**Background**

A food wholesaler moves pallets between a goods-in area and low racking, one shift after another. It wants a driverless pallet stacker that collects, carries, raises and sets down pallets without a person on board. The wholesaler runs its machines itself and pays for their repairs.

**Goals**

- Lift 1,400 kg, centred 600 mm from the fork heel, until the fork tops stand at 2,500 mm. A full lift with this load takes 25 s at most.
- Travel at 1.2 m/s or more on the level, and climb 5% ramps of up to 10 m laden.
- Work 7 hours on one charge at an average draw of 650 W. Recharge unattended in 3 hours. The system voltage is 24 V.
- Last for 100,000 lifts at full load.
- Let site staff change wearing parts and the battery with hand tools and a hoist.

**Constraints**

- Pallets are 1,200 mm deep and 1,000 mm wide. Their two entries are 100 mm high and run from 75 to 350 mm either side of the centre line. No boards lie under the entries.
- With the forks down, the machine passes gates 1.1 m wide and 2.2 m high. It turns within a radius of 1.35 m.
- Mass with battery is 1,050 kg at most, for the floor of the mezzanine.
- Floors are dry, dusty concrete with sills of up to 8 mm.
- ISO 3691-4 applies.
- Volume is 300 machines a year, at a works cost of EUR 18,000 or less.
- The maker is a steel fabricator with a small machine shop. Tooling for the whole machine may cost EUR 20,000, and four fitters must complete six machines a week.

---

**Where the load stands**

The payload weighs 13.7 kN and acts 600 mm behind the fork heel. A counterbalanced truck would have its front axle at least 100 mm ahead of the heel. With its own centre of mass 600 mm further on, it needs 1,400 × 700 / 600 = 1,630 kg just to balance, against a limit of 1,050. So the machine gets legs that reach under the load.

Legs outside the pallet need 1,000 mm plus two wheels of 70 mm, which is 1,140 mm before any clearance. The gate is 1,100. The legs therefore run into the pallet entries, under the forks, which the open bottom allows.

**Fork, leg and wheel in 100 mm**

The fork tops rest at 88 mm. A solid fork 40 mm thick above a 50 mm leg would stand at about 120 mm, so each fork is a folded channel, 170 × 60 mm in 8 mm S355, that lowers over its leg. The 80 mm wheels reach up to the underside of the lowered fork's top sheet, and a slot gives them room to rise.

Each fork takes 6.9 kN at 600 mm, or 4.1 kN m at the heel. The bare channel would see about 280 MPa there. Two 20 mm doublers inside it bring this to about 100 MPa.

The bogie under each leg carries 8.4 kN. At the leg's root, 663 mm away, a section of 100 × 50 mm sees 134 MPa. Plate of 30 mm would see 371 MPa and yield. Each leg is one piece from toe to mast foot, so no weld crosses it between the wheels and the mast.

Two wheels in a rocker share each leg's load, 4.2 kN per wheel against a rating of 600 kg. The rocker turns 6 degrees each way, which is 11 mm over its 106 mm pitch.

**A mast that passes the gate**

A one-stage mast would have to reach about 2,960 mm to hold the carriage's upper rollers. Two nested stages, each giving 1,206 mm of lift, keep the lowered machine at 1,940 mm. Two leaf chains double the ram travel. Each carries about 7.5 kN and breaks at 49 kN.

The carriage rollers stand 432 mm apart. The payload hangs 722 mm from the chains, so each roller takes 13.7 × 722 / 432 / 2 = 11.5 kN, against 35 kN rated.

One central ram would load the 20 mm crosshead with 2.6 kN m from the payload alone, which is about 370 MPa. Two rams instead stand directly under the chain pulleys, and the crosshead stays out of that load path. With estimated masses of 137 kg for the carriage and 114 kg for the inner mast, they lift 31.3 kN. Two 35 mm rams need 16 MPa; 30 mm rams would need 22, and the power unit gives 20. At 58 mm/s they use 6.7 l/min, and the forks rise in 21 s. The shut valves hold the load, and a hose-burst valve sits in each cylinder.

**One wheel to drive and steer**

Two fixed driven wheels would drag sideways in every turn, because the load wheels can't swivel. One bought upright drive turns 90 degrees each way on a slewing ring.

The laden machine weighs 23 kN. On a 5% ramp with 1.5% rolling resistance it needs 1.49 kN, or 172 N m at the 230 mm wheel. The drive gives 115 N m continuously and 320 at peak, so a 10 m ramp is a short overload. Level travel takes 40 N m.

Turning on the spot, the empty machine presses the tyre down with about 5.7 kN. At a friction of 0.7 and an arm of half the tyre's width, that resists with 150 N m. The 400 W servo gives 215 N m through 200:1.

Rigid castors could lift the drive tyre on an uneven floor. The two castors therefore slide 10 mm each way on springs of 40 N/mm and take 0.6 kN each.

The spring brake has 10 N m, or about 0.25 g on the empty machine. One of 16 N m would give 0.39 g, and the load wheels lift at about 0.37.

**Seeing and stopping**

Two scanners at the nose corners, a rubber safety edge and two stop buttons feed a safety controller. It takes the torque off both drives and cuts the supply of the lowering valve. A lidar on a post navigates above the lowered mast. The scanners see little behind the load, so speed with the forks leading is limited to 0.3 m/s. At that speed it can still pin someone, so a safety-rated sensor must watch the fork side too; where it sees past a load has to be worked out.

**What 300 a year and EUR 20,000 allow**

Most of the steel parts are laser-cut, and those that are bent fold from a single blank with no closed corners. Legs are flame-cut; mast rails are sawn from channel. Pins, roller stubs and the cylinders' bases and glands are turned. Bores that must line up, such as the slewing ring's seat, are cut after welding.

The cover is over a metre high, and an injection mould for it would use up the tooling budget. It is vacuum-formed in ABS over one raised tool, which asks for draft and large radii. Cost also decides for a complete bought wheel drive and a complete hydraulic unit over our own gearbox and valves.

**Leads that move**

The drive motor turns with its wheel. Its leads hang free for 488 mm between two ties; at full lock the straight distance is 461 mm. An energy chain feeds the carriage, and its bend rises half as fast. The fork-tip sensor leads run in steel tubes inside the forks, clear of the legs.

**Building and repairing it**

Leg frame with outer mast, drive chassis, inner mast, carriage and electrical plate are built side by side. The chassis locates on two dowels and is held by eight M16 and four M12 screws, with shims at the sides. The inner mast and carriage drop in from above, then come crosshead, chain pulleys, electrics, bumper and cover.

The cover comes off with four screws. Behind it the 65 kg battery stands on an acetal slide behind two straps. For a load wheel, the bogie's pin is driven out and the bogie lifted from its leg, because the axles can't be drawn inside it. The whole drive drops out below once its leads, stop block, lead bracket and six screws are off.

**Check against the brief**

- 1,400 kg: to be tested. The worked stresses stay below yield, but the contact pressure under the mast rollers is estimated at 700 MPa on unhardened rails, and they will wear. They need a harder steel unless the wear over 100,000 lifts proves small enough for the rollers.
- 2,500 mm: missed under load. The forks reach it exactly at the rams' end stop, with no reserve for sag under load. The rams must grow by half that sag, once it is worked out. The upper switch and the roller stops must move up as far, and the outer mast perhaps with them. The energy chain must grow by the whole sag, as its bend has only 4 mm left below the fixed links at full lift.
- Full lift in 25 s: 21 s by calculation, to be tested.
- 1.2 m/s: met, 1.38 at rated motor speed.
- 5% ramp: to be tested. The drive tyre keeps about 4.1 kN there and needs a friction of 0.36. At the ramp's foot the leg toes dip 20 of their 24 mm.
- 8 mm sills: missed from a standstill, otherwise to be tested. The rockers have 11 mm of travel and the castors 10. But from a standstill, laden, a square edge in front of both legs needs about 6.3 kN, and the drive peaks at 2.8. The machine must cross it moving. After a stop there, the control backs it off for a run-up, to be tested.
- 7 hours: to be tested. At 24 V, 4.8 kWh / 650 W gives 7.4 hours, which leaves only 5% for reserve and ageing. What the cells lose before they are replaced has to be worked out, and the battery must grow by whatever the 5% doesn't cover.
- 3-hour charge: 200 Ah at 80 A, taken unattended through two contact plates in the side, is 2.5 hours; the slow end of the charge is to be tested.
- 100,000 full lifts: to be tested. The weakest weld, at the outer mast's foot, is estimated at 165,000.
- Site repairs: to be tested. The mast rollers are the weak spot, as carriage and inner mast must be hoisted out.
- Pallet entries: met. The forks stand 12 mm under the deck and span 140 to 310 mm from the centre line, within the entries' 75 to 350.
- Gate: met, 998 mm wide, or 1,000 with a pallet, against 1,100, and 1,940 high against 2,200.
- Turning radius: met, 1.19 m against 1.35, from midway between the bogies to the bumper's corner.
- Mass: met as drawn, 940 kg against 1,050. The parts still to be added must fit in the 110 kg left.
- Dust: missed as drawn at the load wheels, otherwise to be tested in service. The pulley bearings, mast rollers and slewing ring are sealed. The load wheels' 6204 bearings are still listed without seals and must become 6204-2RS, as open ones would fill with dust so near the floor.
- ISO 3691-4: missed as drawn, since nothing watches the fork side; the rest is to be tested. Laden at full height the machine resists only an estimated 0.07 g sideways on the castor springs. That is the price of legs that fit the pallet entries and so stand only 450 mm apart, and it travels at 0.3 m/s with the forks raised. A knock could tip the load onto someone, so both castor slides must lock before the forks rise past travel height. What moves the locks, and how the safety controller knows that they hold, has to be worked out. Locked castors could lift the drive tyre at a sill, so it may cross sills only with the forks down. A tilt test must show that the lock is enough, and braking on the floor at the racking that the drive tyre keeps its grip.
- Works cost and tooling: not costed. Sheet parts, formed covers and complete bought drives serve them. A priced parts list and tool quotes must be set against the EUR 18,000 and 20,000.
- Six machines a week: to be tested. Parallel sub-assemblies serve it.

The model that follows doesn't have the castor locks, the sensor for the fork side or the longer lift yet. It can't be released until the castors lock and the tilt test is passed, the fork side is watched, the forks reach 2,500 mm under load, the load wheels have sealed bearings, and rail wear, battery reserve and costs are settled. The run-up at sills can be tuned during trials.

design.py (build123d, millimetres) builds the pieces and their assembly, and ends with product, the parts list, where each made piece names the folder of its shop programs. Its other words: bodies: what moves as one, the first standing still; joins: how the copies of a body hold; joints: a tree, each at 0 in the pose drawn; stops: copies that meet at the end of a range; couples: gears, screws, belts and cables; rolls: how it runs on the floor; springs: their two ends; cables: drawn only; order: each copy with the way it comes from, and how far; show: about six seconds of the product at work; along: threaded on before the wire is fixed; carries: the load of its use; yearly: how many are made in a year; spec: the ratings, loads, sizes and flows of such a product; drives: what moves each axis; tools: tool points with their payload; harnesses: wires and cables with their ends, holds and runs, cut to length. Part 1 of 5:

FILE: design.py
"""Autonomous pallet stacker, 1,400 kg, lift to 2,500.

x = 0 is the fork heel and +x the nose. Left is +y. Mast and carriage pieces have the heights of the lowered truck.
"""

import functools
import math

from build123d import *


# ---- Forks and lift
FORK_L, FORK_W, FORK_H, FORK_T, FORK_R = 1150, 170, 60, 8, 12
FORK_Y = 225
FORK_LOW, FORK_HIGH = 88, 2500
FORK_UNDER = FORK_LOW - FORK_H
STROKE = (FORK_HIGH - FORK_LOW) / 2
MAST_UP = 14
FORK_UP = 2 * MAST_UP
SLOT_L, SLOT_W = 215, 76
TIP_X, TIP_H, TIP_FLAT, RIM_T = -960, 32, 35, 4
TIP_PLAN = [(TIP_X, FORK_W / 2), (-1035, FORK_W / 2, 300), (-FORK_L, 38, 48)]
TIP_SCREWS = [(-1122, 0), (-1098, 0)]
TIP_EYE_Z = -20
DOUBLER_X, DOUBLER_T, DOUBLER_SNIPE = -385, 20, (60, 8)
FORK_CABLE_HOLE = (50, 57)
CONDUIT_D, CONDUIT_WALL, CONDUIT_L = 6, 0.8, 950  # shields the tip sensor's lead from the leg
CONDUIT_Y, CONDUIT_Z = FORK_W / 2 - FORK_T - CONDUIT_D / 2, -FORK_T - FORK_R

# ---- Carriage
BOX_D, BOX_Y, BOX_TOP, BOX_KNEE, BOX_LEAN = 105, 350, 627, 492, 20
BOX_FRONT_T, BOX_BACK_T, BOX_CHEEK_T = 6, 15, 10
BOX_IN = BOX_Y - BOX_CHEEK_T
ROLLER_PLATE_T, OVERTRAVEL = 20, 18  # left under the crosshead at full lift
CARRIAGE_ROLLERS_Z = (118, 550)
LUG_Z, LUG_T, LUG_WIRE = 230, 25, 62
PALLET_CAMERA_Z, LOAD_SENSOR_AT, HUB_Z = 130, (-71, 116), 360

# ---- Legs and bogies
LEG_Z, LEG_T, LEG_TOE, LEG_W, LEG_WAIST, LEG_TOE_W = 24, 50, -945, 132, 100, 120
LEG_TOP = LEG_Z + LEG_T
BEAM_X, BEAM_Y, LEG_ROOT_R = 118, 142, (22, 30)  # each leg runs on in one piece under its mast rail
BOGIE_X, BOGIE_Z, BOGIE_PITCH, BOGIE_WINDOW = -545, 44, 106, (210, 96)
LOAD_WHEEL_D, LOAD_WHEEL_W, LOAD_HUB_D = 80, 70, 60
AXLE_D, ROCKER_T, SHIM_T, LOCK_PIN_D = 20, 10, 2, 4
ROCKER_Y = LOAD_WHEEL_W / 2 + SHIM_T + ROCKER_T / 2
BOGIE_LOCK_Y, BOGIE_ROCK = 57, 6  # it rocks over a step of 10
SEAT_PRESS = 0.02  # bearing seats N6
WHEEL_BEARING, PULLEY_BEARING = (20, 28.6, 47, 14), (25, 38, 62, 17)  # 6204 and 6305: bore, inner ring, outside, width

# ---- Mast
RAIL_D, RAIL_W, RAIL_T = 103, 46, 16
MAST_FRONT, MAST_Y, MAST_TOP = 148, 398, 1838
MAST_BACK = MAST_FRONT + RAIL_D
MAST_X = MAST_FRONT + RAIL_D / 2
FOOT_BEVEL = RAIL_T - 2  # weld groove of 45 degrees with a root face of 2, under each outer rail's rear flange
RAIL_GAP = 6
INNER_Y = MAST_Y - RAIL_W - RAIL_GAP
ROLLER_PLATE_Y = INNER_Y - RAIL_W - RAIL_GAP
BUFFER_T = 6
INNER_Z, INNER_TOP = LEG_TOP + BUFFER_T, 1810
INNER_ROLLERS_Z = (118, 570)
INNER_TIE_Z, INNER_TIE_H, INNER_TIE_T = 135, 75, 12
TIE_T, TIE_H, TIE_Y = 15, 80, MAST_Y - 8
TIE_PAD_T, TIE_PAD_W = 5, 32  # holds the ties off the inner mast
TIE_X = MAST_BACK + TIE_PAD_T
BODY_TIES_Z, ANCHOR_TIE_Z, TOP_TIE_Z = (370, 1230), 1510, 1785
TIE_BOLT_Y, DOWEL_D, DOWEL_L = TIE_Y - TIE_PAD_W / 2, 16, 28
TIE_BOLT_PITCH = 36  # two mast bolts, one over the other, at each end of a body tie
TIE_BOLT_PAIR = (-TIE_BOLT_PITCH / 2, TIE_BOLT_PITCH / 2)
SIDE_BOLTS = [(217, 124), (217, 207)]
SIDE_SHIM_T, SIDE_SHIMS = 1, 2  # as many as fill the gap between rail and side wall
STRAP_T, STRAP_Z = 15, (1675, 1864)
ROLLER_D, ROLLER_W, RACE_W, STUB_D, STUB_SPIGOT, STUB_SHOULDER, STUB_L = 70.5, 27, 21, 30, 25, 7, 33
PAD_D, PAD_T, PAD_PLAY, PAD_SCREW_L = 22, 12, 0.3, 30  # a screw behind each pad sets its play, from 1.7 in to 4 out
ROLLER_STOP_Z = INNER_ROLLERS_Z[1] + STROKE + 46
CROSSHEAD_T = 20
CROSSHEAD_SCREWS = [(x, RAIL_T / 2) for x in (-32, 32)]  # from the middle of the rail's back
CROSSHEAD_PIN_D, CROSSHEAD_PIN_L = 8, 32  # sets the rails' spread
PULLEY_Z, PULLEY_R, PULLEY_W, CHEEK_T, CHEEK_W = 1740, 56, 38, 12, 60
PULLEY_FLOAT = 1
CHEEK_Y = (PULLEY_W + PULLEY_FLOAT) / 2 + SHIM_T + CHEEK_T / 2
CHAIN_PITCH, CHAIN_H, CHAIN_W, CHAIN_PIN, LEAF_T = 15.875, 15, 20, 6, 2.4  # leaf chain LH1034 to ISO 4347, laced 3 x 4
ANCHOR_Z, ANCHOR_T, ANCHOR_SCREWS_Y = 1480, 25, (-228, -150, 150, 228)
ANCHOR_STUD, ANCHOR_EYE, ANCHOR_BELOW = 90, 114, 38

# ---- Lift cylinders
RAM_X, RAM_Y, RAM_D, RAM_TOP, SEAT_T = 178, 190, 35, 1645, 20
BARREL_D, BARREL_BORE, BARREL_TOP = 55, 45, 1530
CYLINDER_BASE_H, PORT_Z, BASE_SPIGOT, BASE_DOG_Z = 65, 38, (16, 8), 16
CYLINDER_LUG_T = 10
CYLINDER_LUG_X = RAM_X - BARREL_D / 2 - 1 - CYLINDER_LUG_T
DOG_D, DOG_L, DOG_SCREW_L = 7, 5, 20  # ISO 4028 M10
GLAND_NOSE, COLLAR_H, GLAND_HEAD, COLLAR_D, COLLAR_SOCKET = 14, 28, 40, 64, 20
SEAL_Z, WIPER_Z, O_RING_Z = 46, 62.5, -7
BLEED_Z, BLEED_FLAT, BLEED_THREAD = 36, 31, 8.5
PISTON_D, PISTON_H, RAM_THREAD, RAM_LEAD = BARREL_BORE - 1, 30, 24, (1, 3)
RAM_FOOT = BARREL_TOP - STROKE
UPPER_SWITCH_AT = (238, -100)

# ---- Drive chassis
WALL_T = 8
BAY_Y = MAST_Y + SIDE_SHIMS * SIDE_SHIM_T
WALL_Y = BAY_Y + WALL_T
BULKHEAD_X, BULKHEAD_T, BULKHEAD_TOP = TIE_X + TIE_T, 15, 1338
BAY_X = BULKHEAD_X + BULKHEAD_T
SHELF_Z, SHELF_T = 290, 20
SEAT_PLAY, SEAT_LEAD, RING_SEAT_D, RING_SEAT_DEEP = 0.05, 1, 180, 1  # bored and faced after welding
SHELF_TOP = SHELF_Z + SHELF_T
NOSE_T = 4
WALL_FOOT, WALL_FRONT = 350, 396
NOSE_PLAN = [(WALL_FOOT + 3, BAY_Y + 3), (486, 270, 12), (504, 110, 12)]
LOOM_X, HOSE_WAY = 314, (328, 215)  # where looms and hose pass the shelf
DECK_TOP, DECK_T, SKIRT_T, SKIRT_Z = 112, 5, 4, 26
DECK_Z = DECK_TOP - DECK_T
SKIRT_PLAN = [(185, 469), (550, 469, 145), (575, 0, 3000)]
EDGE_D, EDGE_H = 30, 30
BUMPER_SCREWS, BUMPER_LUG_T = [(250, 438), (350, 438), (440, 438)], 12
SCANNER_AT, SCANNER_PAD, SCANNER_SCREW, SCANNER_LEAD = (490, 395), 15, 18, 33
SCANNER_W, SCANNER_CORNER = 70, 24

# ---- Drive and castors
DRIVE_X, DRIVE_WHEEL_D, DRIVE_WHEEL_W = 375, 230, 75
AXLE_Z = DRIVE_WHEEL_D / 2
RING_Z, RING_H, RING_BORE, RING_PILOT, RING_RACE = 251, 30, 128, 136, 184
RING_CIRCLE, GEAR_CIRCLE = 160, 201
MODULE, RING_TEETH, PINION_TEETH = 2.5, 90, 18
STEER_Y = MODULE * (RING_TEETH + PINION_TEETH) / 2
STEER_PILOT, STEER_SCREW, STEER_SHAFT, KEY_W, GUARD_T = 60, 36, 20, 6, 3
MOTOR_D, MOTOR_Z, MOTOR_TOP, MOTOR_FLAT, TERMINAL_X = 124, 300, 500, 58, 55
STOP_BLOCK_R, STOP_BLOCK_Y, STOP_BLOCK_Z, STOP_BLOCK_H, STEER_RANGE, STEER_STOP = 83, 22, 325, 20, 90, 93
CENTRE_SWITCH_R, CENTRE_SWITCH_SIZE = 79, (16, 26, 12)
LEADS_D, LEADS_R, LEADS_Z = 22, 65, (568, 1020)  # the motor's leads hang and twist between two ties
CASTOR_AT, CASTOR_D, CASTOR_W, CASTOR_TRAIL, CASTOR_H = (345, 305), 100, 40, 30, 134
CASTOR_PLATE, CASTOR_HOLES, CASTOR_FOOT_T = (85, 100), (60, 80), 12
CASTOR_TRAVEL, STEM_D, STEM_BORE, STEM_TOP, SPRING_SEAT_Z, CASTOR_DOG_Z = 10, 50, 40, 276, 185, 211
CASTOR_POST_D, CASTOR_POST_BORE, CASTOR_POST_FLAT, CASTOR_BUSH_D, CASTOR_BUSH_L = 70, 52, 34, 55, 30
SPRING_WIRE, SPRING_D, SPRING_COILS, SPRING_FREE = 6, 38, 10, 120  # 40 N/mm: 0.6 kN on a level floor, so the rest of the weight stays on the drive tyre

# ---- Cover, cap and side panels
COVER_T, CAP_T, CAP_SIDE_T = 3.2, 4.1, 3.8  # walls of cover and cap, as formed
COVER_Y, COVER_Z, COVER_REAR, COVER_TOP = WALL_Y + COVER_T, 243, 254, 1305
COVER_CORNER, COVER_CROWN, COVER_SWEEP = 100, 3000, 5
COVER_DRAFT = 1.1  # of the sides
COVER_NOSE = [(650, 515), (1085, 504), (1175, 484)]  # height, x of the nose
COVER_EDGE = [(391, COVER_Z), (360, 1163), (COVER_REAR, 1187)]
PANEL_X, PANEL_Y, PANEL_Z, PANEL_BEVEL = 503, 197, 392, 22  # sunk panel in the nose
CAP_SLOPE, CAP_H, CAP_L, CAP_Y, CAP_EDGE, CAP_DRAFT = 9, 45, 241, 418, 22, 4
CAP_SCREWS, CAP_BRACKET_T = [(45, 200), (140, 200)], 6
STOP_AT, CORNER_LAMP_AT, KEY_AT = (72, 356), (156, 338), (185, 60)
RESET_AT = (185, -60)
BUTTON_HOLE, GASKET_T = 22.3, 0.5  # IEC 60947-5-1
SLEEVES = (4.3, 5.4)  # keep the screws from crushing cap and cover
PEG_Z = 266
SIDE_PANEL_T = 2
SIDE_PANEL_SCREWS = [(319, 1148), (327, 760), (326, 259), (355, 570), (233, 570)]
COVER_SCREWS = [(288, 1281), (343, 1271)]
REFLECTORS, PENDANT_AT, RELEASE_AT = [(268, 701), (330, 701)], (301, 662), (298, 623)
CHARGE_AT, CHARGE_BLOCK, CHARGE_SCREW = (294, 435), (148, 186, 25), (56, 82)
CHARGE_PLATE, CHARGE_PITCH, CHARGE_SUNK, CHARGE_HOLES = (132, 38, 8), 88, 4, (-46, 0, 46)
SPACER_D, SPACER_L = 15, CHARGE_BLOCK[2] - CHARGE_SUNK  # copper from plate to nut, so that no plastic lies in the clamp
PILOT_PLATE, PILOT_AT, PILOT_WAY = (52, 14, 8), (40, 12), 10

# ---- Post and sensor head
POST_LUG_T = 6
POST_X, POST_D, POST_W, POST_T, POST_Z, POST_TOP = BULKHEAD_X + POST_LUG_T, 60, 100, 5, 1346, 1780
POST_FRONT = POST_X + POST_D
POST_LUGS_Z, POST_SCREW_Y, POST_WAY_Z = (1525, 1759), 72, (1705, 1758)
SHIELD_T, SHIELD_Y, SHIELD_Z = 2, TIE_Y + 5, 1353  # mast guard, between the operator and the chains
SHIELD_X = BULKHEAD_X + SHIELD_T
SHIELD_SCREW_Y, SHIELD_WAY, LID_WAY = 300, (60, 1580), (312, 68)
FOOT_BOX = (SHIELD_X + 1, 400, 110, 1312, 1428)  # rear, front, half width, bottom, top
FOOT_T, SPEAKER_Z, SPEAKER_SCREW = 2, 1382, 27
FOOT_WAY = (362, -35)
HEAD_T, LEVEL_T, HEAD_WAY = 6, 4, (294, 0)
LIDAR_X, LIDAR_BODY, LIDAR_HEAD, LIDAR_SCREW = 403, (138, 110, 96), (85, 54), (45, 45)
HEAD_ARM_Y, HEAD_ARM_T, HEAD_ARM_SCREWS = 32, 3, [(x, y) for x in (352, 380) for y in (-19, 19)]
CAMERA_AT, CAMERA_TILT, PROJECTOR_AT, PROJECTOR_TILT = (484, 1740), 35, (590, 1752), 15
SCREEN_X, SCREEN_Z, SCREEN_SIZE = 366, 1594, (200, 146, 32)
SCREEN_SCREWS, SCREEN_BRACKET_SCREWS = [(-68, 1605), (68, 1605)], [(-25, 1684), (25, 1684)]
LAMP_AT, LAMP_BRACKET_T = (224, 440, 1745), 3
LAMP_SCREWS = [(LAMP_AT[0] - 14, 1708), (LAMP_AT[0] + 14, 1708)]
DOWN_SWITCH_Y, DOWN_SWITCH_SCREWS, DOWN_SWITCH_EYE = -381, (205, 268), (125, 160)

# ---- Electrics
BATTERY_SIZE, BATTERY_SLIDE_T = (184, 240, 520), 4
BATTERY_AT, BATTERY_Z = (BAY_X + BATTERY_SIZE[0] / 2, -233), SHELF_TOP + BATTERY_SLIDE_T
BATTERY_SOCKET, BATTERY_AUX = (24, 55), (68, -20)
BATTERY_STRAPS_Z, BATTERY_STRAP_EAR = (720, 420), 141
POWER_UNIT_Y, POWER_UNIT_Z, POWER_UNIT_D, POWER_UNIT_SCREWS, VALVE_BLOCK_H = 250, 830, 135, 82, 38
ENCODER_R, ENCODER_THREAD = 42, 10
ENCODER_AT = (RAM_X - PULLEY_R, LUG_WIRE - RAM_Y + ENCODER_R - 6)
LOOP_Y, LOOP_X, LOOP_FOOT_X, GUIDE_T, LOOP_SCREWS = 60, 129, 153, 4, [(218, 60), (238, 60)]
LOOP_ENDS_Z, LOOP_L, LOOP_OFF, LOOP_END_SCREW = (1464, 285), 1530, 12, (15, 12.5)
PLATE_T = 8
PLATE_X = BAY_X + PLATE_T
PLATE_SCREWS = [(-340, 1280), (340, 1280), (-340, 915), (340, 1045), (-60, 615), (110, 825)]
FLANGE_T, FLANGE_W = 5, 11
DEVICES = {  # y, z, width, height, depth
    "Navigation computer": (215, 1205, 190, 100, 50),
    "Network switch": (0, 1195, 110, 60, 36),
    "Safety controller": (246, 1086, 150, 84, 55),
    "DC converter": (0, 1100, 110, 50, 30),
    "Fuse module": (118, 1090, 56, 70, 40),
    "Traction drive": (10, 950, 140, 170, 50),
    "Steering drive": (55, 715, 100, 120, 38),
    "Fuse block": (-205, 1020, 70, 170, 50),
    "Main contactor": (-305, 1060, 56, 80, 50),
    "Precharge relay": (-112, 1105, 40, 44, 30),
}
SOCKETS = {  # kind, and place on the unit's face; "top", "bottom" or "right" if it is in that edge
    "Navigation computer": {"X1": ("pluggable 3.81 6", 10, 0), "LAN": ("RJ45", -70, "top")},
    "Network switch": {"X1": ("pluggable 3.81 2", -25, 0), "screen": ("RJ45", -40, "top"), "lidar": ("RJ45", -10, "top"), "camera": ("RJ45", 10, "top"), "LAN": ("RJ45", 40, "top")},
    "Safety controller": {"X1": ("pluggable 3.81 14", -38, 0), "X2": ("pluggable 3.81 8", -50, 26), "X3": ("pluggable 3.81 12", 40, 0), "X4": ("pluggable 3.81 12", 40, -26),
                          "X5": ("pluggable 3.81 15", 20, 26), "X6": ("pluggable 3.81 4", -55, -26)},
    "DC converter": {"X1": ("pluggable 5.08 7", -20, 4)},
    "Fuse module": {"X1": ("pluggable 3.81 12", 0, 5)},
    "Traction drive": {"supply": ("ring M6 2", -45, 55), "motor": ("ring M6 3", -10, -15), "X1": ("pluggable 3.81 10", 44, 60), "X2": ("pluggable 3.81 9", 45, 20)},
    "Steering drive": {"supply": ("XT90", 25, "right"), "motor": ("M23", 30, "bottom"), "X1": ("pluggable 3.81 6", 30, 40)},
    "Fuse block": {"plus": ("ring M8 1", -18, 65), "minus": ("ring M8 1", -18, -15), "pump": ("ring M8 2", 18, 40), "traction": ("ring M6 2", 18, -15), "steering": ("ring M5 2", 18, -60),
                   "precharge": ("pluggable 5.08 2", -18, 28)},
    "Main contactor": {"in": ("ring M8 1", 5, -25), "out": ("ring M8 1", 5, 25), "coil": ("pluggable 3.81 4", -15, 0)},
    "Precharge relay": {"X1": ("pluggable 5.08 4", 0, 0)},
}
STUD_PITCH, SOCKET_RISE, SOCKET_LEVEL = {5: 18, 6: 24, 8: 26}, 6, 21
BAR_X, BAR_Y, BAR_Z, BAR_SCREW_Y = 400, 326, 1143, 343
BOARD_AT, BOARD_SIZE, BOARD_T, BOARD_HOLE, BOARD_STAND = (-200, 1212), (180, 110), 1.6, (85, 50), 10
BOARD_SOCKETS = {  # Micro-Fit 3.0: rows, place on the board, nets
    "J1": (2, 16, -41, ["SAFE", "GND", "+24V_IN", "CANH", "CANL", "+24V"]),
    "J2": (2, -16, -41, ["SAFE", "VALVE", "SAFE", "PUMP"]),
    "J3": (2, -68, -41, ["SENSOR+", "GND", "HEIGHT", "SENSOR+", "GND", "DOWN", "PILOT", "DOCKED"]),
    "J4": (1, 66, -43, ["+24V", "TURN_R", "+24V", "TURN_L"]),
    "J5": (2, 66, 43, ["+24V", "ARC", "+24V", "STATUS", "+24V", "STATUS", "+24V", "VOICE", "GND", "GND"]),
    "J6": (1, 19, 42, ["SENSOR+", "GND", "CANH", "CANL", "GND"]),
    "J7": (1, -16, 42, ["SENSOR+", "GND", "UPPER"]),
}


# ---- Sketches and features that many pieces share
PLANES = {"x": Plane.YZ, "y": Plane.XZ, "z": Plane.XY}
WAYS = {"x": Vector(1, 0, 0), "y": Vector(0, 1, 0), "z": Vector(0, 0, 1)}
CUT, FAR = Mode.SUBTRACT, 2500
SIDES = (-1, 1)


def both(half):
    """A plan outline from its left half; a last point on the centre line stands once."""
    return [*half, *[(p[0], -p[1], *p[2:]) for p in reversed(half) if p[1]]]


def corners(u, v):
    return [(-u, -v), (u, -v), (u, v), (-u, v)]


def oblong(u0, u1, v0, v1, r=0):
    return [(u0, v0, r), (u1, v0, r), (u1, v1, r), (u0, v1, r)]


def centred(w, h, r=0, at=(0, 0)):
    return oblong(at[0] - w / 2, at[0] + w / 2, at[1] - h / 2, at[1] + h / 2, r)


def circle_of(d, count, start=0, at=(0, 0)):
    turns = [math.radians(start + 360 * k / count) for k in range(count)]
    return [(at[0] + d / 2 * math.cos(a), at[1] + d / 2 * math.sin(a)) for a in turns]


def outline(points, axis="z", at=0):
    """A closed sketch square to an axis, through corners (u, v) or (u, v, radius)."""
    spots, turns = [Vector(*p[:2]) for p in points], []
    for k, (spot, point) in enumerate(zip(spots, points)):
        r = point[2] if len(point) > 2 else 0
        back, on = (spots[k - 1] - spot).normalized(), (spots[(k + 1) % len(spots)] - spot).normalized()
        half = math.radians(back.get_angle(on)) / 2
        reach = r / math.tan(half)
        turns.append((spot + back * reach, spot + (back + on).normalized() * (r / math.sin(half) - r), spot + on * reach) if r else (spot,))
    with BuildSketch(Plane(WAYS[axis] * at, PLANES[axis].x_dir, PLANES[axis].z_dir), mode=Mode.PRIVATE) as sketch:
        with BuildLine():
            for k, turn in enumerate(turns):
                if (turn[0] - turns[k - 1][-1]).length > 1e-6:
                    Line(turns[k - 1][-1], turn[0])
                if len(turn) == 3:
                    ThreePointArc(*turn)
        make_face()
    return sketch.sketch


def beside(path, gap):
    """The open path that runs a gap to the left of this one, with concentric corners."""
    spots = [Vector(*p[:2]) for p in path]
    ways = [(b - a).normalized() for a, b in zip(spots, spots[1:])]
    out = []
    for spot, point, a, b in zip(spots, path, [ways[0], *ways], [*ways, ways[-1]]):
        moved = spot + Vector(-a.Y - b.Y, a.X + b.X) * (gap / (1 + a.dot(b)))
        out.append((moved.X, moved.Y, *[r - gap * math.copysign(1, a.cross(b).Z) for r in point[2:]]))
    return out


def strip(path, thickness):
    """The section of a bent sheet that lies to the left of the path."""
    return [*path, *reversed(beside(path, thickness))]


def prism(axis, points, start, end, mode=Mode.ADD):
    extrude(outline(points, axis, start), amount=end - start, dir=WAYS[axis], mode=mode)


def block(x0, x1, y0, y1, z0, z1, mode=Mode.ADD):
    with Locations((x0, y0, z0)):
        Box(x1 - x0, y1 - y0, z1 - z0, align=Align.MIN, mode=mode)


def bosses(axis, spots, d, start, end, mode=Mode.ADD):
    with Locations(Plane(WAYS[axis] * (start + end) / 2, PLANES[axis].x_dir, PLANES[axis].z_dir)):
        with Locations(*[tuple(spot) for spot in spots]):
            Cylinder(d / 2, abs(end - start), mode=mode)


def holes(axis, spots, d, start=-FAR, end=FAR):
    bosses(axis, spots, d, start, end, CUT)


def turned(profile, mode=Mode.ADD):
    """Revolves corners (diameter, z) about the z axis."""
    revolve(outline([(p[0] / 2, *p[1:]) for p in profile], "y"), Axis.Z, mode=mode)


def toward(point, way, across=None):
    """The place at a point whose z runs along a way."""
    return Location(Plane(point, x_dir=across, z_dir=way))


PITCH = {3: 0.5, 4: 0.7, 5: 0.8, 6: 1, 8: 1.25, 10: 1.5, 12: 1.75, 16: 2}
CLEAR = {3: 3.4, 4: 4.5, 5: 5.5, 6: 6.6, 8: 9, 10: 11, 12: 13.5, 16: 17.5}


def blind_threads(mouths, out, d, depth):
    """Tapped holes, with the tap drill two pitches deeper and its point."""
    core, deep = d - PITCH[d], depth + 2 * PITCH[d]
    down = (Align.CENTER, Align.CENTER, Align.MAX)
    with Locations(*[toward(mouth, out) for mouth in mouths]):
        Cylinder(d / 2, depth, align=down, mode=CUT)
        Cylinder(core / 2, deep, align=down, mode=CUT)
        with Locations((0, 0, -deep)):
            Cone(0, core / 2, 0.3 * core, align=down, mode=CUT)


def countersinks(mouths, out, d):
    """Seats for ISO 10642 heads."""
    with Locations(*[toward(mouth, out) for mouth in mouths]):
        Cone(d / 2, 1.12 * d, 0.62 * d, align=(Align.CENTER, Align.CENTER, Align.MAX), mode=CUT)


def hexagon(flats, start, end, mode=Mode.ADD):
    prism("z", circle_of(flats / math.cos(math.pi / 6), 6), start, end, mode)


def gear(teeth, at, backlash=0.15):
    """The sketch of a 20 degree involute wheel with a tooth on +x."""
    pitch = MODULE * teeth / 2
    base, root, tip = pitch * math.cos(math.radians(20)), pitch - 1.25 * MODULE, pitch + MODULE
    involute = lambda r: math.tan(math.acos(base / r)) - math.acos(base / r)
    half = lambda r: (math.pi * MODULE / 2 - backlash) / (2 * pitch) + involute(pitch) - involute(max(r, base))
    polar = lambda r, a: (r * math.cos(a), r * math.sin(a))
    foot, step = max(base, root), 2 * math.pi / teeth
    with BuildSketch(Plane.XY.offset(at), mode=Mode.PRIVATE) as sketch:
        with BuildLine():
            for a in (k * step for k in range(teeth)):
                for side in SIDES:
                    ThreePointArc(*[polar(r, a + side * half(r)) for r in (foot, (foot + tip) / 2, tip)])
                    if foot > root:
                        Line(polar(root, a + side * half(root)), polar(foot, a + side * half(foot)))
                Line(polar(tip, a - half(tip)), polar(tip, a + half(tip)))
                Line(polar(root, a + half(root)), polar(root, a + step - half(root)))
        make_face()
    return sketch.sketch


def make_ring(bore, outside, width):
    with BuildPart() as ring:
        turned([(bore, 0), (outside, 0), (outside, width), (bore, width)])
    return ring.part


# ---- Cover and cap
def nose_at(z):
    """x of the cover's nose: upright, then leaning back, then over the shoulder."""
    (z0, x0), (z1, x1), (z2, x2) = COVER_NOSE
    lean, step = min(max((z - z0) / (z1 - z0), 0), 1), min(max((z - z1) / (z2 - z1), 0), 1)
    return x0 + (x1 - x0) * lean**2 + (x2 - x1) * step**2 * (3 - 2 * step)


def flare(x, draft=COVER_DRAFT):
    """How far the cover's side stands off the side wall."""
    return (WALL_FRONT - x) * math.tan(math.radians(draft))


def crowned(rear, nose, half, corner, draft=0):
    """The plan of cover and cap, from the left rear corner round the nose."""
    sweep = math.radians(COVER_SWEEP)
    apex = nose + COVER_CROWN * (1 / math.cos(sweep) - 1)
    front = apex - (half + flare(nose - 25, draft)) * math.tan(sweep)
    return both([(rear, half + flare(rear, draft)), (front, half + flare(front, draft), corner), (apex, 0, COVER_CROWN)])


@functools.cache
def cover_body(inset, rear=COVER_REAR):
    """The solid under the cover's skin, or under a face that far inside it."""
    with BuildPart() as body:
        loft([outline(beside(crowned(rear, nose_at(z), COVER_Y, COVER_CORNER, COVER_DRAFT), -inset), "z", z) for z in range(COVER_Z - 28, COVER_TOP + 45, 30)])
        bevel = math.radians(PANEL_BEVEL)
        panel = [(-PANEL_Y, COVER_TOP), (-PANEL_Y, PANEL_Z + 70, 60), (70 - PANEL_Y, PANEL_Z, 60), (PANEL_Y - 70, PANEL_Z, 60), (PANEL_Y, PANEL_Z + 70, 60), (PANEL_Y, COVER_TOP)]
        loft([outline(beside(panel, -rise / math.tan(bevel) - inset * math.tan(bevel / 2)), "x", PANEL_X - inset + rise) for rise in (0, 16)], ruled=True, mode=CUT)
    return body.part


def cover_top(x):
    return COVER_TOP - (x - COVER_REAR) * math.tan(math.radians(CAP_SLOPE))


def make_cover():
    with BuildPart() as cover:
        add(cover_body(0))
        add(cover_body(COVER_T, COVER_REAR - 10), mode=CUT)
        low, knee, ear = COVER_EDGE
        prism("y", [low, (600, COVER_Z), (600, cover_top(600)), (200, cover_top(200)), (200, ear[1]), ear, (*knee, 8)], -500, 500, Mode.INTERSECT)
        holes("y", COVER_SCREWS, 8)
    return cover.part


@functools.cache
def cap_body(inset=0, top=0, below=0):
    """The solid under the cap's skin, with its rim on z = 0 and its rear edge at x = 0."""
    lean = math.tan(math.radians(CAP_DRAFT))
    plan = crowned(-40, CAP_L, CAP_Y, COVER_CORNER + 6)
    with BuildPart() as body:
        loft([outline(beside(plan, -inset - z * lean), "z", z) for z in (-below, CAP_H - top)], ruled=True)
        fillet([e for e in body.edges().group_by(Axis.Z)[-1] if e.center().X > -39], CAP_EDGE - inset)
    return body.part


CAP_NOTCH = oblong(-20, 147, -FOOT_BOX[2] - 2, FOOT_BOX[2] + 2, 6)
CAP_BUTTONS = [*both([STOP_AT]), *both([CORNER_LAMP_AT]), KEY_AT, RESET_AT]


def make_cap():
    with BuildPart() as cap:
        add(cap_body())
        add(cap_body(CAP_SIDE_T, CAP_T, 5), mode=CUT)
        block(-100, 0, -500, 500, -10, 100, CUT)
        prism("z", CAP_NOTCH, 0, 100, CUT)
        holes("z", CAP_BUTTONS, BUTTON_HOLE)
        holes("z", both(CAP_SCREWS), 8)
    return cap.part


PEG_PROFILE = [(0, 0), (24, 0), (24, 3), (8, 3), (8, 13.5), (9, 13.5), (9, 14.5), (6, 17), (0, 17)]


def make_cover_peg():
    with BuildPart() as peg:
        turned(PEG_PROFILE)
    return peg.part


def make_cap_bracket():
    """Lies under the cap and is welded to the bulkhead; x = 0 is the bulkhead's face."""
    slope = math.radians(CAP_SLOPE)
    top = lambda x: cover_top(BAY_X + x) + 2 + (CAP_H - CAP_T) / math.cos(slope)
    with BuildPart() as bracket:
        prism("y", strip([(124, top(124)), (0, top(0), 2 * CAP_BRACKET_T), (0, 1296)], CAP_BRACKET_T), -20, 20)
        with Locations(*[Location((-BAY_X, 0, 0)) * ON_CAP * Location((x, 0, 0)) for x, _ in CAP_SCREWS]):
            Cylinder(3, 30, mode=CUT)
    return bracket.part


CAP_PLACE = Location((COVER_REAR, 0, COVER_TOP + 2), (0, CAP_SLOPE, 0))
ON_CAP = CAP_PLACE * Location((0, 0, CAP_H))

# ---- Side panels and charging contacts
CHARGE_STUDS = [(CHARGE_HOLES[-1], side * CHARGE_PITCH / 2) for side in SIDES]
PILOT_STUDS = [(side * PILOT_AT[0], PILOT_AT[1]) for side in SIDES]


def on_side(spots):
    return [(CHARGE_AT[0] + u, CHARGE_AT[1] + v) for u, v in spots]


def side_panel():
    low, knee, ear = COVER_EDGE
    prism("y", [(197, COVER_Z, 4), (low[0] - 3, COVER_Z, 4), (knee[0] - 3, knee[1] - 3, 6), (245, ear[1] - 1, 4), (245, 760), (197, 600, 4)], 0, SIDE_PANEL_T)
    holes("y", SIDE_PANEL_SCREWS, 7)


def make_left_side_panel():
    with BuildPart() as panel:
        side_panel()
    return panel.part


def make_right_side_panel():
    with BuildPart() as panel:
        side_panel()
        holes("y", on_side(corners(*CHARGE_SCREW)), 7)
        prism("y", centred(40, 130, 12, on_side([(CHARGE_HOLES[-1], 0)])[0]), -1, 5, CUT)
        holes("y", [PENDANT_AT], 16.2)
        holes("y", [RELEASE_AT], 12.2)
    return panel.part


CHARGE_POCKETS = [centred(CHARGE_PLATE[0] + 0.6, CHARGE_PLATE[1] + 0.6, 4.3, (0, side * CHARGE_PITCH / 2)) for side in SIDES]
CHARGE_POCKETS += [centred(PILOT_PLATE[0] + 0.6, PILOT_PLATE[1] + 0.6, 4.3, at) for at in PILOT_STUDS]
PILOT_GROOVE = centred(2 * PILOT_AT[0] + 24, 26, 4.3, (0, PILOT_AT[1]))
CHARGE_FIXINGS = [(u, side * CHARGE_PITCH / 2) for side in SIDES for u in CHARGE_HOLES[:-1]]


def make_charging_block():
    w, h, t = CHARGE_BLOCK
    with BuildPart() as insulator:
        prism("z", centred(w, h, 8), 0, t)
        for pocket in CHARGE_POCKETS:
            prism("z", pocket, t - CHARGE_SUNK, t, CUT)
        holes("z", corners(*CHARGE_SCREW), 6)
        holes("z", CHARGE_FIXINGS, 8)
        holes("z", CHARGE_STUDS, SPACER_D + 1)
        holes("z", PILOT_STUDS, 4)
        prism("z", PILOT_GROOVE, 0, PILOT_WAY, CUT)  # for the pilot wires
    return insulator.part


def make_charging_plate():
    w, h, t = CHARGE_PLATE
    with BuildPart() as plate:
        prism("z", centred(w, h, 4), 0, t)
        holes("z", [(u, 0) for u in CHARGE_HOLES], CLEAR[8])
        countersinks([(u, 0, t) for u in CHARGE_HOLES], (0, 0, 1), 8)
    return plate.part


def make_pilot_contact():
    w, h, t = PILOT_PLATE
    with BuildPart() as contact:
        prism("z", centred(w, h, 4), 0, t)
        holes("z", [(0, 0)], CLEAR[4])
        countersinks([(0, 0, t)], (0, 0, 1), 4)
    return contact.part


# ---- Forks: the top face is z = 0
def make_fork():
    half, r = FORK_W / 2, FORK_R + FORK_T
    with BuildPart() as fork:
        prism("x", strip([(half, -FORK_H), (half, 0, r), (-half, 0, r), (-half, -FORK_H)], FORK_T), TIP_X, BOX_D)
        prism("z", centred(SLOT_L, SLOT_W, 28, (BOGIE_X, 0)), -FORK_T, 0, CUT)
        holes("z", both([FORK_CABLE_HOLE]), 12)  # the inboard one takes the lead
    return fork.part


def make_fork_tip_plate():
    with BuildPart() as plate:
        prism("z", both(TIP_PLAN), -FORK_T, 0)
        holes("z", TIP_SCREWS, 4)
    return plate.part


def make_fork_tip_rim():
    with BuildPart() as rim:
        prism("z", strip(both(TIP_PLAN), RIM_T), -FORK_H, -FORK_T)
        prism("y", [(TIP_X, -FORK_H), (TIP_FLAT - FORK_L, -TIP_H), (-FORK_L - 5, -TIP_H), (-FORK_L - 5, -FORK_H)], -FORK_W, FORK_W, CUT)
        holes("x", [(0, TIP_EYE_Z)], 10)
    return rim.part


def make_fork_doubler():
    """Runs out toward the neutral axis, so that its weld ends where the stress is low."""
    top, (run, tip) = CONDUIT_Z - CONDUIT_D / 2, DOUBLER_SNIPE
    with BuildPart() as doubler:
        prism("y", [(DOUBLER_X + run, -FORK_H), (BOX_D, -FORK_H), (BOX_D, top), (DOUBLER_X, top), (DOUBLER_X, top - tip)], -DOUBLER_T / 2, DOUBLER_T / 2)
    return doubler.part


def make_fork_conduit():
    return make_ring(CONDUIT_D - 2 * CONDUIT_WALL, CONDUIT_D, CONDUIT_L)


# ---- Carriage
BOX_PROFILE = [(BOX_D, BOX_TOP), (BOX_LEAN, BOX_TOP, 16), (0, BOX_KNEE, 16), (0, FORK_UNDER)]
PALLET_CAMERA_SCREWS = [(side * 45, PALLET_CAMERA_Z) for side in SIDES]
LOAD_SENSOR_SCREWS = [(LOAD_SENSOR_AT[0] + side * 14, LOAD_SENSOR_AT[1]) for side in SIDES]
HUB_SCREWS = [(side * 56, HUB_Z) for side in SIDES]


def fork_notches():
    r = FORK_R + FORK_T
    for y0, y1 in [(side * FORK_Y - FORK_W / 2 - 0.3, side * FORK_Y + FORK_W / 2 + 0.3) for side in SIDES]:
        prism("x", [(y0, 0), (y1, 0), (y1, FORK_LOW, r), (y0, FORK_LOW, r)], -1, BOX_D + 1, CUT)


def make_carriage_front():
    with BuildPart() as front:
        prism("y", strip(BOX_PROFILE, BOX_FRONT_T), -BOX_IN, BOX_IN)
        fork_notches()
        prism("x", centred(64, 22, 6, (0, PALLET_CAMERA_Z)), -1, 10, CUT)
        holes("x", [LOAD_SENSOR_AT], 12)
        holes("x", PALLET_CAMERA_SCREWS + LOAD_SENSOR_SCREWS + HUB_SCREWS, 4)
    return front.part


def make_carriage_back():
    with BuildPart() as back:
        block(BOX_D - BOX_BACK_T, BOX_D, -BOX_IN, BOX_IN, FORK_UNDER, BOX_TOP - BOX_FRONT_T)
        fork_notches()
        for low, high in ((100, 250), (320, 470)):
            prism("x", oblong(-105, 105, low, high, 25), 0, BOX_D + 1, CUT)
        holes("x", [(y - LOOP_Y, LOOP_ENDS_Z[1] - down) for down, y in both([LOOP_END_SCREW])], 4)
    return back.part


def make_carriage_cheek():
    """Its vane covers the down switch over the first 60 of lift, the height for travel."""
    x, z = DOWN_SWITCH_EYE
    with BuildPart() as cheek:
        prism("y", [*BOX_PROFILE, (BOX_D, FORK_UNDER), (BOX_D, z - 60), (x + 12, z - 60, 4), (x + 12, z + 12, 4), (BOX_D, z + 12)], -BOX_CHEEK_T / 2, BOX_CHEEK_T / 2)
    return cheek.part


def make_roller_plate():
    low, high = CARRIAGE_ROLLERS_Z
    rear, waist, top = MAST_X + 32, MAST_X - 10, INNER_TOP - STROKE - OVERTRAVEL
    with BuildPart() as plate:
        prism("y", [(BOX_D, low - 26), (rear, low - 26, 10), (rear, low + 50, 20), (waist, low + 110, 40), (waist, high - 110, 40), (rear, high - 50, 20), (rear, top, 10), (BOX_D, top)], -ROLLER_PLATE_T / 2, ROLLER_PLATE_T / 2)
        holes("y", [(MAST_X, z) for z in CARRIAGE_ROLLERS_Z], STUB_SPIGOT)
    return plate.part


def make_chain_lug():
    x = RAM_X - PULLEY_R
    with BuildPart() as lug:
        prism("z", both([(BOX_D, 70), (x + 18, 70, 8)]), 0, LUG_T)
        holes("z", [(x, 0)], 16.5)
        holes("z", both([(x, LUG_WIRE)]), 6)
    return lug.part


# ---- Legs and outer mast
def leg(side):
    """side: -1 on the right, 1 on the left."""
    near, far = (BOGIE_X + way * (BOGIE_WINDOW[0] / 2 + 20) for way in (1, -1))
    blade = [(x, FORK_Y + y, r) for x, y, r in both([(near + 40, LEG_WAIST / 2, 30), (near, LEG_W / 2, 30), (far, LEG_W / 2, 0), (LEG_TOE, LEG_TOE_W / 2, 25)])]
    inner, outer = ((BEAM_X, FORK_Y + way * LEG_WAIST / 2, r) for way, r in zip(SIDES, LEG_ROOT_R))
    root = [inner, (BEAM_X, BEAM_Y, 0), (MAST_BACK, BEAM_Y, 0), (MAST_BACK, MAST_Y, 0), (MAST_FRONT, MAST_Y, 0), outer]
    prism("z", [(x, side * y, r) for x, y, r in blade + root], LEG_Z, LEG_TOP)
    prism("z", centred(*BOGIE_WINDOW, 8, (BOGIE_X, side * FORK_Y)), 0, 100, CUT)
    holes("y", [(BOGIE_X, BOGIE_Z)], AXLE_D)
    holes("z", [(BOGIE_X, side * FORK_Y + BOGIE_LOCK_Y)], LOCK_PIN_D)
    holes("z", [(RAM_X, side * RAM_Y)], BASE_SPIGOT[0] + 0.5)


def make_right_leg():
    with BuildPart() as plate:
        leg(-1)
    return plate.part


def make_left_leg():
    with BuildPart() as plate:
        leg(1)
    return plate.part


def make_cylinder_lug():
    with BuildPart() as lug:
        prism("x", [(-15, 0), (15, 0), (15, 2 * BASE_DOG_Z, 8), (-15, 2 * BASE_DOG_Z, 8)], 0, CYLINDER_LUG_T)
        holes("x", [(0, BASE_DOG_Z)], 10)
    return lug.part


ENCODER_SCREWS = [(ENCODER_AT[0] + 49, ENCODER_AT[1] + side * 32) for side in SIDES]


def make_base_beam():
    with BuildPart() as beam:
        block(BEAM_X, MAST_BACK, -BEAM_Y, BEAM_Y, LEG_Z, LEG_TOP)
        blind_threads([(*at, LEG_TOP) for at in ENCODER_SCREWS], (0, 0, 1), 5, ENCODER_THREAD)
        blind_threads([(LOOP_FOOT_X, LOOP_Y, LEG_TOP)], (0, 0, 1), 6, 15)
    return beam.part


def channel(start, end):
    """A mast rail with the middle of its back on the z axis, open toward +y."""
    block(-RAIL_D / 2, RAIL_D / 2, 0, RAIL_W, start, end)
    block(RAIL_T - RAIL_D / 2, RAIL_D / 2 - RAIL_T, RAIL_T, RAIL_W, start, end, CUT)


def outer_rail(hand):
    """hand: 1 on the right, -1 on the left, where the rail stands turned about."""
    channel(LEG_TOP, MAST_TOP)
    rear = hand * RAIL_D / 2
    prism("y", [(rear, LEG_TOP), (rear - hand * FOOT_BEVEL, LEG_TOP), (rear, LEG_TOP + FOOT_BEVEL)], 0, RAIL_W, CUT)
    holes("y", [(hand * (x - MAST_X), z) for x, z in SIDE_BOLTS], 12, -1, RAIL_T + 1)
    holes("y", [(0, ROLLER_STOP_Z)], 10, -1, RAIL_T + 1)
    blind_threads([(hand * (x - MAST_X), 0, z) for x, z in LAMP_SCREWS], (0, -1, 0), 5, 11)


def make_right_outer_rail():
    with BuildPart() as rail:
        outer_rail(1)
        blind_threads([(-RAIL_D / 2, MAST_Y + DOWN_SWITCH_Y, z) for z in DOWN_SWITCH_SCREWS], (-1, 0, 0), 5, 11)
    return rail.part


def make_left_outer_rail():
    with BuildPart() as rail:
        outer_rail(-1)
    return rail.part


def tie():
    block(0, TIE_T, -TIE_Y, TIE_Y, -TIE_H / 2, TIE_H / 2)


def make_tie_pad():
    with BuildPart() as pad:
        prism("x", centred(TIE_PAD_W, TIE_H), 0, TIE_PAD_T)
        holes("x", [(0, up) for up in TIE_BOLT_PAIR], 18)  # clear the mast bolts' tips
    return pad.part


def make_side_shim():
    """Slides in from the fork side, round the side bolts."""
    (x, low), (_, high) = SIDE_BOLTS
    with BuildPart() as shim:
        prism("y", oblong(x - 20, x + 28, low - 20, high + 20, 3), -SIDE_SHIM_T / 2, SIDE_SHIM_T / 2)
        for _, z in SIDE_BOLTS:
            prism("y", oblong(x - 7, x + 40, z - 7, z + 7, 6), -SIDE_SHIM_T, SIDE_SHIM_T, CUT)
    return shim.part


def make_body_tie():
    with BuildPart() as bar:
        tie()
        holes("x", [(side * TIE_BOLT_Y, up) for up in TIE_BOLT_PAIR for side in SIDES], 16)
        holes("x", [(0, 0)], DOWEL_D)
    return bar.part


def make_anchor_tie():
    with BuildPart() as bar:
        tie()
        holes("x", [(y, ANCHOR_Z + ANCHOR_T / 2 - ANCHOR_TIE_Z) for y in ANCHOR_SCREWS_Y], CLEAR[12])
        holes("x", [(side * POST_SCREW_Y, POST_LUGS_Z[0] - ANCHOR_TIE_Z) for side in SIDES], 8)
        holes("x", [(side * SHIELD_SCREW_Y, 0) for side in SIDES], 6)
    return bar.part


def make_top_tie():
    with BuildPart() as bar:
        tie()
        holes("x", [(side * POST_SCREW_Y, POST_LUGS_Z[1] - TOP_TIE_Z) for side in SIDES], 8)
        holes("x", [(side * SHIELD_SCREW_Y, 0) for side in SIDES], 6)
    return bar.part


SHIELD_SCREWS = [(side * SHIELD_SCREW_Y, z) for z in (ANCHOR_TIE_Z, TOP_TIE_Z) for side in SIDES]


def make_mast_guard():
    """Closes the mast above the cap; a tongue reaches down into the cap's notch."""
    half, low = FOOT_BOX[2], BULKHEAD_TOP + 2
    with BuildPart() as guard:
        prism("z", strip(both([(MAST_BACK + 2, SHIELD_Y), (SHIELD_X, SHIELD_Y, 2 * SHIELD_T)])[::-1], SHIELD_T), SHIELD_Z, TOP_TIE_Z + TIE_H / 2)
        block(BULKHEAD_X, SHIELD_X, -half, half, low, SHIELD_Z)
        for z in POST_LUGS_Z:
            prism("x", centred(2 * POST_SCREW_Y + 34, 40, 6, (0, z)), BULKHEAD_X, SHIELD_X, CUT)
        holes("x", [(y, ANCHOR_Z + ANCHOR_T / 2) for y in ANCHOR_SCREWS_Y], 22)
        holes("x", [(side * SHIELD_WAY[0], SHIELD_WAY[1]) for side in SIDES], 12)
        holes("x", SHIELD_SCREWS, 7)
    return guard.part


def make_mast_strap():
    """Backs the flange under the top roller at full lift, and ends in a lifting eye."""
    low, top = STRAP_Z
    with BuildPart() as strap:
        prism("x", [(-19, low), (19, low), (19, top, 12), (-19, top, 12)], -STRAP_T, 0)
        holes("x", [(0, top - 17)], 15)
    return strap.part


# ---- Chassis
def make_side_wall():
    front = WALL_FOOT
    with BuildPart() as wall:
        prism("y", [(195, LEG_Z, 5), (front, LEG_Z, 5), (front, SHELF_TOP + 2, 5), (WALL_FRONT, SHELF_TOP + 25, 5), (WALL_FRONT, 650), (366, 1170), (366, cover_top(366) - 2, 5), (245, cover_top(245) - 2, 5), (245, 760), (195, 600, 10)], -WALL_T / 2, WALL_T / 2)
        prism("y", centred(40, 130, 12, on_side([(CHARGE_HOLES[-1], 0)])[0]), -WALL_T, WALL_T, CUT)
        holes("y", [PENDANT_AT], 32)
        holes("y", [RELEASE_AT], 26)
        holes("y", SIDE_BOLTS, CLEAR[12])
        holes("y", SIDE_PANEL_SCREWS + COVER_SCREWS, 6)
        holes("y", on_side(corners(*CHARGE_SCREW)), 5)
    return wall.part


def nose_way(side):
    """The place of a cable hole, on the inner face of the nose wall's slanted corner."""
    a, b = (Vector(p[0], side * p[1], DECK_TOP + SCANNER_PAD + SCANNER_LEAD + 8) for p in NOSE_PLAN[:2])
    out = Vector(abs(a.Y - b.Y), side * (b.X - a.X)).normalized()
    return toward(a + (b - a) * 0.18 - out * NOSE_T, out)


NOSE_WAYS = [nose_way(side) for side in SIDES]


def make_nose_wall():
    with BuildPart() as wall:
        prism("z", strip(both(NOSE_PLAN)[::-1], NOSE_T), DECK_Z, SHELF_TOP - 8)
        holes("x", [(0, PEG_Z)], 12)
        with Locations(*NOSE_WAYS):
            Cylinder(13, 20, mode=CUT)
    return wall.part


def make_bumper_skirt():
    with BuildPart() as skirt:
        prism("z", strip(both(SKIRT_PLAN)[::-1], SKIRT_T), SKIRT_Z, DECK_TOP)
        holes("y", [EDGE_LEAD], 16, 0, FAR)
    return skirt.part


EDGE_LEAD = (400, SKIRT_Z + EDGE_H / 2)
SCANNER_SCREWS = [(SCANNER_AT[0] + way * SCANNER_SCREW, SCANNER_AT[1]) for way in SIDES]


def make_bumper_deck():
    rear, inner = SKIRT_PLAN[0][0], beside(both(NOSE_PLAN), 1.5)[1:-1]
    with BuildPart() as deck:
        prism("z", [*beside(both(SKIRT_PLAN), -SKIRT_T), (rear, -WALL_Y - 1), (352, -WALL_Y - 1), *reversed(inner), (352, WALL_Y + 1), (rear, WALL_Y + 1)], 0, DECK_T)
        holes("z", both(BUMPER_SCREWS), 10)
        holes("z", both(SCANNER_SCREWS), CLEAR[5])
    return deck.part


def make_bumper_lug():
    with BuildPart() as lug:
        prism("z", [(200, WALL_Y), (455, WALL_Y, 5), (455, 452, 12), (200, 456, 5)], -BUMPER_LUG_T / 2, BUMPER_LUG_T / 2)
        holes("z", BUMPER_SCREWS, 8)
    return lug.part


def make_safety_edge():
    with BuildPart() as edge:
        prism("z", strip(both(SKIRT_PLAN), EDGE_D), 0, EDGE_H)
        skirt = outline(both(SKIRT_PLAN)).face()
        rims = edge.edges().group_by(Axis.Z)
        fillet([e for e in rims[0] + rims[-1] if skirt.distance_to(((e @ 0.5).X, (e @ 0.5).Y, 0)) > EDGE_D - 1], 12)
    return edge.part


def make_scanner_pad():
    with BuildPart() as pad:
        prism("z", centred(62, 56, 20), 0, SCANNER_PAD)
        holes("z", [(way * SCANNER_SCREW, 0) for way in SIDES], 6.5)
    return pad.part


def make_safety_scanner():
    with BuildPart() as body:
        prism("z", centred(SCANNER_W, SCANNER_W, SCANNER_CORNER), 0, 48)
        fillet(body.edges().group_by(Axis.Z)[-1], 5)
        holes("z", [(way * SCANNER_SCREW, 0) for way in SIDES], 5, 0, 13)
        socket("M12", toward((-32, 0, SCANNER_LEAD), (-1, 0, 0)))
    return body.part


def make_scanner_lens():
    """The status light, wrapped round the body's outer corner."""
    with BuildPart() as lens:
        add(make_ring(2 * SCANNER_CORNER, 2 * SCANNER_CORNER + 3, 48))
        prism("x", centred(20, 14, 5, (0, 33)), 0, SCANNER_W, Mode.INTERSECT)
    return lens.part

def make_scanner_window():
    with BuildPart() as hood:
        turned([(0, 48), (46, 48), (62, 84), (70, 86), (70, 93, 2), (0, 93)])
    return hood.part


# ---- Post and sensor head
def make_post():
    with BuildPart() as post:
        prism("z", centred(POST_D, POST_W, 2 * POST_T), POST_Z, POST_TOP)
        prism("z", centred(POST_D - 2 * POST_T, POST_W - 2 * POST_T, POST_T), POST_Z, POST_TOP, CUT)
        holes("y", [(0, POST_WAY_Z[0])], 25)
        holes("x", [(0, POST_WAY_Z[1])], 25, 0, POST_D)
        holes("x", SCREEN_BRACKET_SCREWS, 5, 0, POST_D)
    return post.part


def make_post_lug():
    with BuildPart() as lug:
        prism("x", centred(2 * POST_SCREW_Y + 30, 36, 6), 0, POST_LUG_T)
        holes("x", [(side * POST_SCREW_Y, 0) for side in SIDES], CLEAR[8])
    return lug.part


def make_foot_box():
    rear, front, half, low, top = FOOT_BOX
    with BuildPart() as box:
        prism("z", strip(both([(rear, half), (front, half, 6)])[::-1], FOOT_T), low, top - FOOT_T)
        block(rear, BAY_X + 1, -half, half, low, BULKHEAD_TOP + 2, CUT)
        holes("x", [(0, SPEAKER_Z), *circle_of(20, 6, at=(0, SPEAKER_Z)), *circle_of(40, 12, at=(0, SPEAKER_Z))], 5.5)
        holes("x", [(y, SPEAKER_Z + z) for y, z in corners(SPEAKER_SCREW, SPEAKER_SCREW)], CLEAR[4])
    return box.part


def make_foot_lid():
    rear, front, half, _, top = FOOT_BOX
    with BuildPart() as lid:
        prism("z", both([(POST_FRONT, POST_W / 2 + 0.3, 2 * POST_T - 1), (rear, POST_W / 2 + 0.3), (rear, half), (front, half, 6)]), top - FOOT_T, top)
        holes("z", [FOOT_WAY], 25)
        holes("z", both([LID_WAY]), 12)
    return lid.part


LIDAR_SCREWS = [(LIDAR_X + x, y) for x, y in corners(*LIDAR_SCREW)]
LEVEL_SCREWS = [(LIDAR_X + x, y) for x, y in corners(LIDAR_SCREW[0] - 15, LIDAR_SCREW[1])]  # jack the scan plane level


def make_head_plate():
    with BuildPart() as plate:
        prism("z", oblong(POST_X - 3, LIDAR_X + 55, -56, 56, 8), 0, HEAD_T)
        holes("z", [HEAD_WAY], 12)  # M12 x 1.5 for the cable gland
        holes("z", LIDAR_SCREWS, 6.5)
        holes("z", HEAD_ARM_SCREWS + LEVEL_SCREWS, 5)
    return plate.part


def make_cable_gland():
    with BuildPart() as gland:
        turned([(0, -8), (12, -8), (12, 5.5), (16.8, 5.5), (16.8, 16), (12, 22), (0, 22)])
        hexagon(15, 0, 3.5)
        holes("z", [(0, 0)], PATCH_CABLE[1])
    return gland.part


def make_levelling_plate():
    with BuildPart() as plate:
        prism("z", centred(*LIDAR_BODY[:2], 14), 0, LEVEL_T)
        holes("z", corners(*LIDAR_SCREW), CLEAR[5])
    return plate.part


def make_navigation_lidar():
    w, d, h = LIDAR_BODY
    with BuildPart() as body:
        prism("z", centred(w, d, 14), 0, h)
        fillet(body.edges().group_by(Axis.Z)[-1], 5)
        bosses("x", [(0, 58)], 14, -w / 2 - 5, 0)
        holes("z", corners(*LIDAR_SCREW), 5, 0, 13)
    return body.part


def make_lidar_window():
    d, h = LIDAR_HEAD
    with BuildPart() as head:
        turned([(0, 0), (d - 3, 0), (d - 3, h - 9), (d, h - 9), (d, h, 4), (0, h)])
    return head.part


def make_head_arm():
    """The camera tilts between its cheeks."""
    (x, z), out, top = CAMERA_AT, HEAD_ARM_Y + HEAD_ARM_T, POST_TOP
    cheek = [(342, top + 1), (342, top - 24, 4), (388, top - 26), (x - 30, z - 2, 20), (x + 8, z - 18, 12), (x + 20, z + 12, 12), (x - 24, z + 13, 20), (388, top - 9, 2), (388, top + 1)]
    with BuildPart() as arm:
        prism("x", strip([(out, 1700), (out, top, 6), (-out, top, 6), (-out, 1700)], HEAD_ARM_T), 300, 650)
        prism("y", cheek, -50, 50, Mode.INTERSECT)
        holes("y", [CAMERA_AT], CLEAR[6])
        holes("z", HEAD_ARM_SCREWS, CLEAR[5])
    return arm.part


LINK_SCREW = 30
LINK_AT = (CAMERA_AT[0] + LINK_SCREW * math.sin(math.radians(CAMERA_TILT)), CAMERA_AT[1] + LINK_SCREW * math.cos(math.radians(CAMERA_TILT)))


def make_projector_link():
    (cx, cz), (px, pz) = CAMERA_AT, PROJECTOR_AT
    middle = [(cx - 6, cz - 8), (cx + 32, cz + 45, 40), (px - 32, pz + 52, 20), (px - 6, pz + 18, 30), (px + 3, pz - 10)]
    ends_rounded = lambda path: [(*path[0], 6), *path[1:-1], (*path[-1], 6)]
    with BuildPart() as link:
        prism("y", ends_rounded(beside(middle, 8)) + ends_rounded(beside(middle, -8))[::-1], -HEAD_ARM_T / 2, HEAD_ARM_T / 2)
        holes("y", [CAMERA_AT, LINK_AT, PROJECTOR_AT], CLEAR[6])
    return link.part


def tilt_bosses(spots, half):
    bosses("y", spots, 18, -half, half)
    for side in SIDES:
        holes("y", spots, 6, side * (half - 14), side * half)


def make_obstacle_camera():
    """Looks along +x: tilted, it sees the floor ahead, under the projector."""
    with BuildPart() as camera:
        prism("z", centred(44, 60, 8), -12, 42)
        prism("z", centred(58, 62, 8), -42, -12)
        holes("x", [(side * 12, -27) for side in SIDES], 18, 27, 29)  # lenses
        tilt_bosses([(0, 0)], HEAD_ARM_Y)
        tilt_bosses([(0, LINK_SCREW)], HEAD_ARM_Y + HEAD_ARM_T)
    return camera.part


def make_arc_projector():
    """Throws the front half of a wide cone about -z: the arc on the floor."""
    with BuildPart() as lamp:
        fins = [p for z in range(-38, -12, 8) for p in ((61, z), (55, z), (55, z + 3), (61, z + 3))]
        turned([(0, -60), (30, -59), (46, -54), (61, -54), *fins, (61, 6), (48, 14), (0, 14)])
        tilt_bosses([(0, 0)], HEAD_ARM_Y + HEAD_ARM_T)
    return lamp.part


def make_screen_bracket():
    with BuildPart() as bracket:
        prism("y", strip([(POST_FRONT, 1698), (POST_FRONT, 1640, 6), (SCREEN_X - 3, 1640, 3), (SCREEN_X - 3, 1590)], 3), -80, 80)
        holes("x", SCREEN_SCREWS + SCREEN_BRACKET_SCREWS, CLEAR[5])
    return bracket.part


def make_screen():
    w, h, d = SCREEN_SIZE
    with BuildPart() as case:
        prism("z", centred(w, h, 8), 0, d)
        chamfer(case.edges().group_by(Axis.Z)[0], 6)
        prism("z", centred(156, 90, 2), d - 1.5, d, CUT)
        bosses("y", [(FOOT_WAY[1], d / 2)], 12, -h / 2 - SOCKET_RISE, 0)
        bosses("y", [(70, d / 2)], 9, h / 2, h / 2 + 42)  # Wi-Fi aerial
        holes("z", [(y, z - SCREEN_Z) for y, z in SCREEN_SCREWS], 5, 0, 12)
    return case.part


def make_screen_glass():
    with BuildPart() as glass:
        prism("z", centred(156, 90, 2), SCREEN_SIZE[2] - 1.5, SCREEN_SIZE[2] - 0.3)
    return glass.part


def make_lamp_bracket():
    """Stands on the rail's back at y = 0; its shelf, at z = 0, reaches toward +y."""
    with BuildPart() as bracket:
        prism("x", strip([(72, 0), (0, 0, 6), (0, -50)], LAMP_BRACKET_T), -27, 27)
        holes("z", [(0, LAMP_AT[1] - MAST_Y)], BUTTON_HOLE)
        holes("y", [(x - LAMP_AT[0], z - LAMP_AT[2]) for x, z in LAMP_SCREWS], CLEAR[5])
    return bracket.part


def make_revolved(profile):
    with BuildPart() as piece:
        turned(profile)
    return piece.part


STATUS_LAMP = [(0, -20), (8, -20), (8, -14), (22, -14), (22, 0), (66, 0), (66, 31), (0, 31)]
STATUS_DOME = [(0, 31), (64, 31), (60, 66, 26), (0, 66)]
CORNER_LAMP = [(0, -22), (20, -22), (20, -14), (22, -14), (22, 0), (62, 0), (56, 14, 12), (12, 16), (0, 16)]
BUTTON_BODY = [(0, -45), (20, -45), (20, -14), (22, -14), (22, 0), (30, 0), (30, 9, 1.5), (0, 9)]
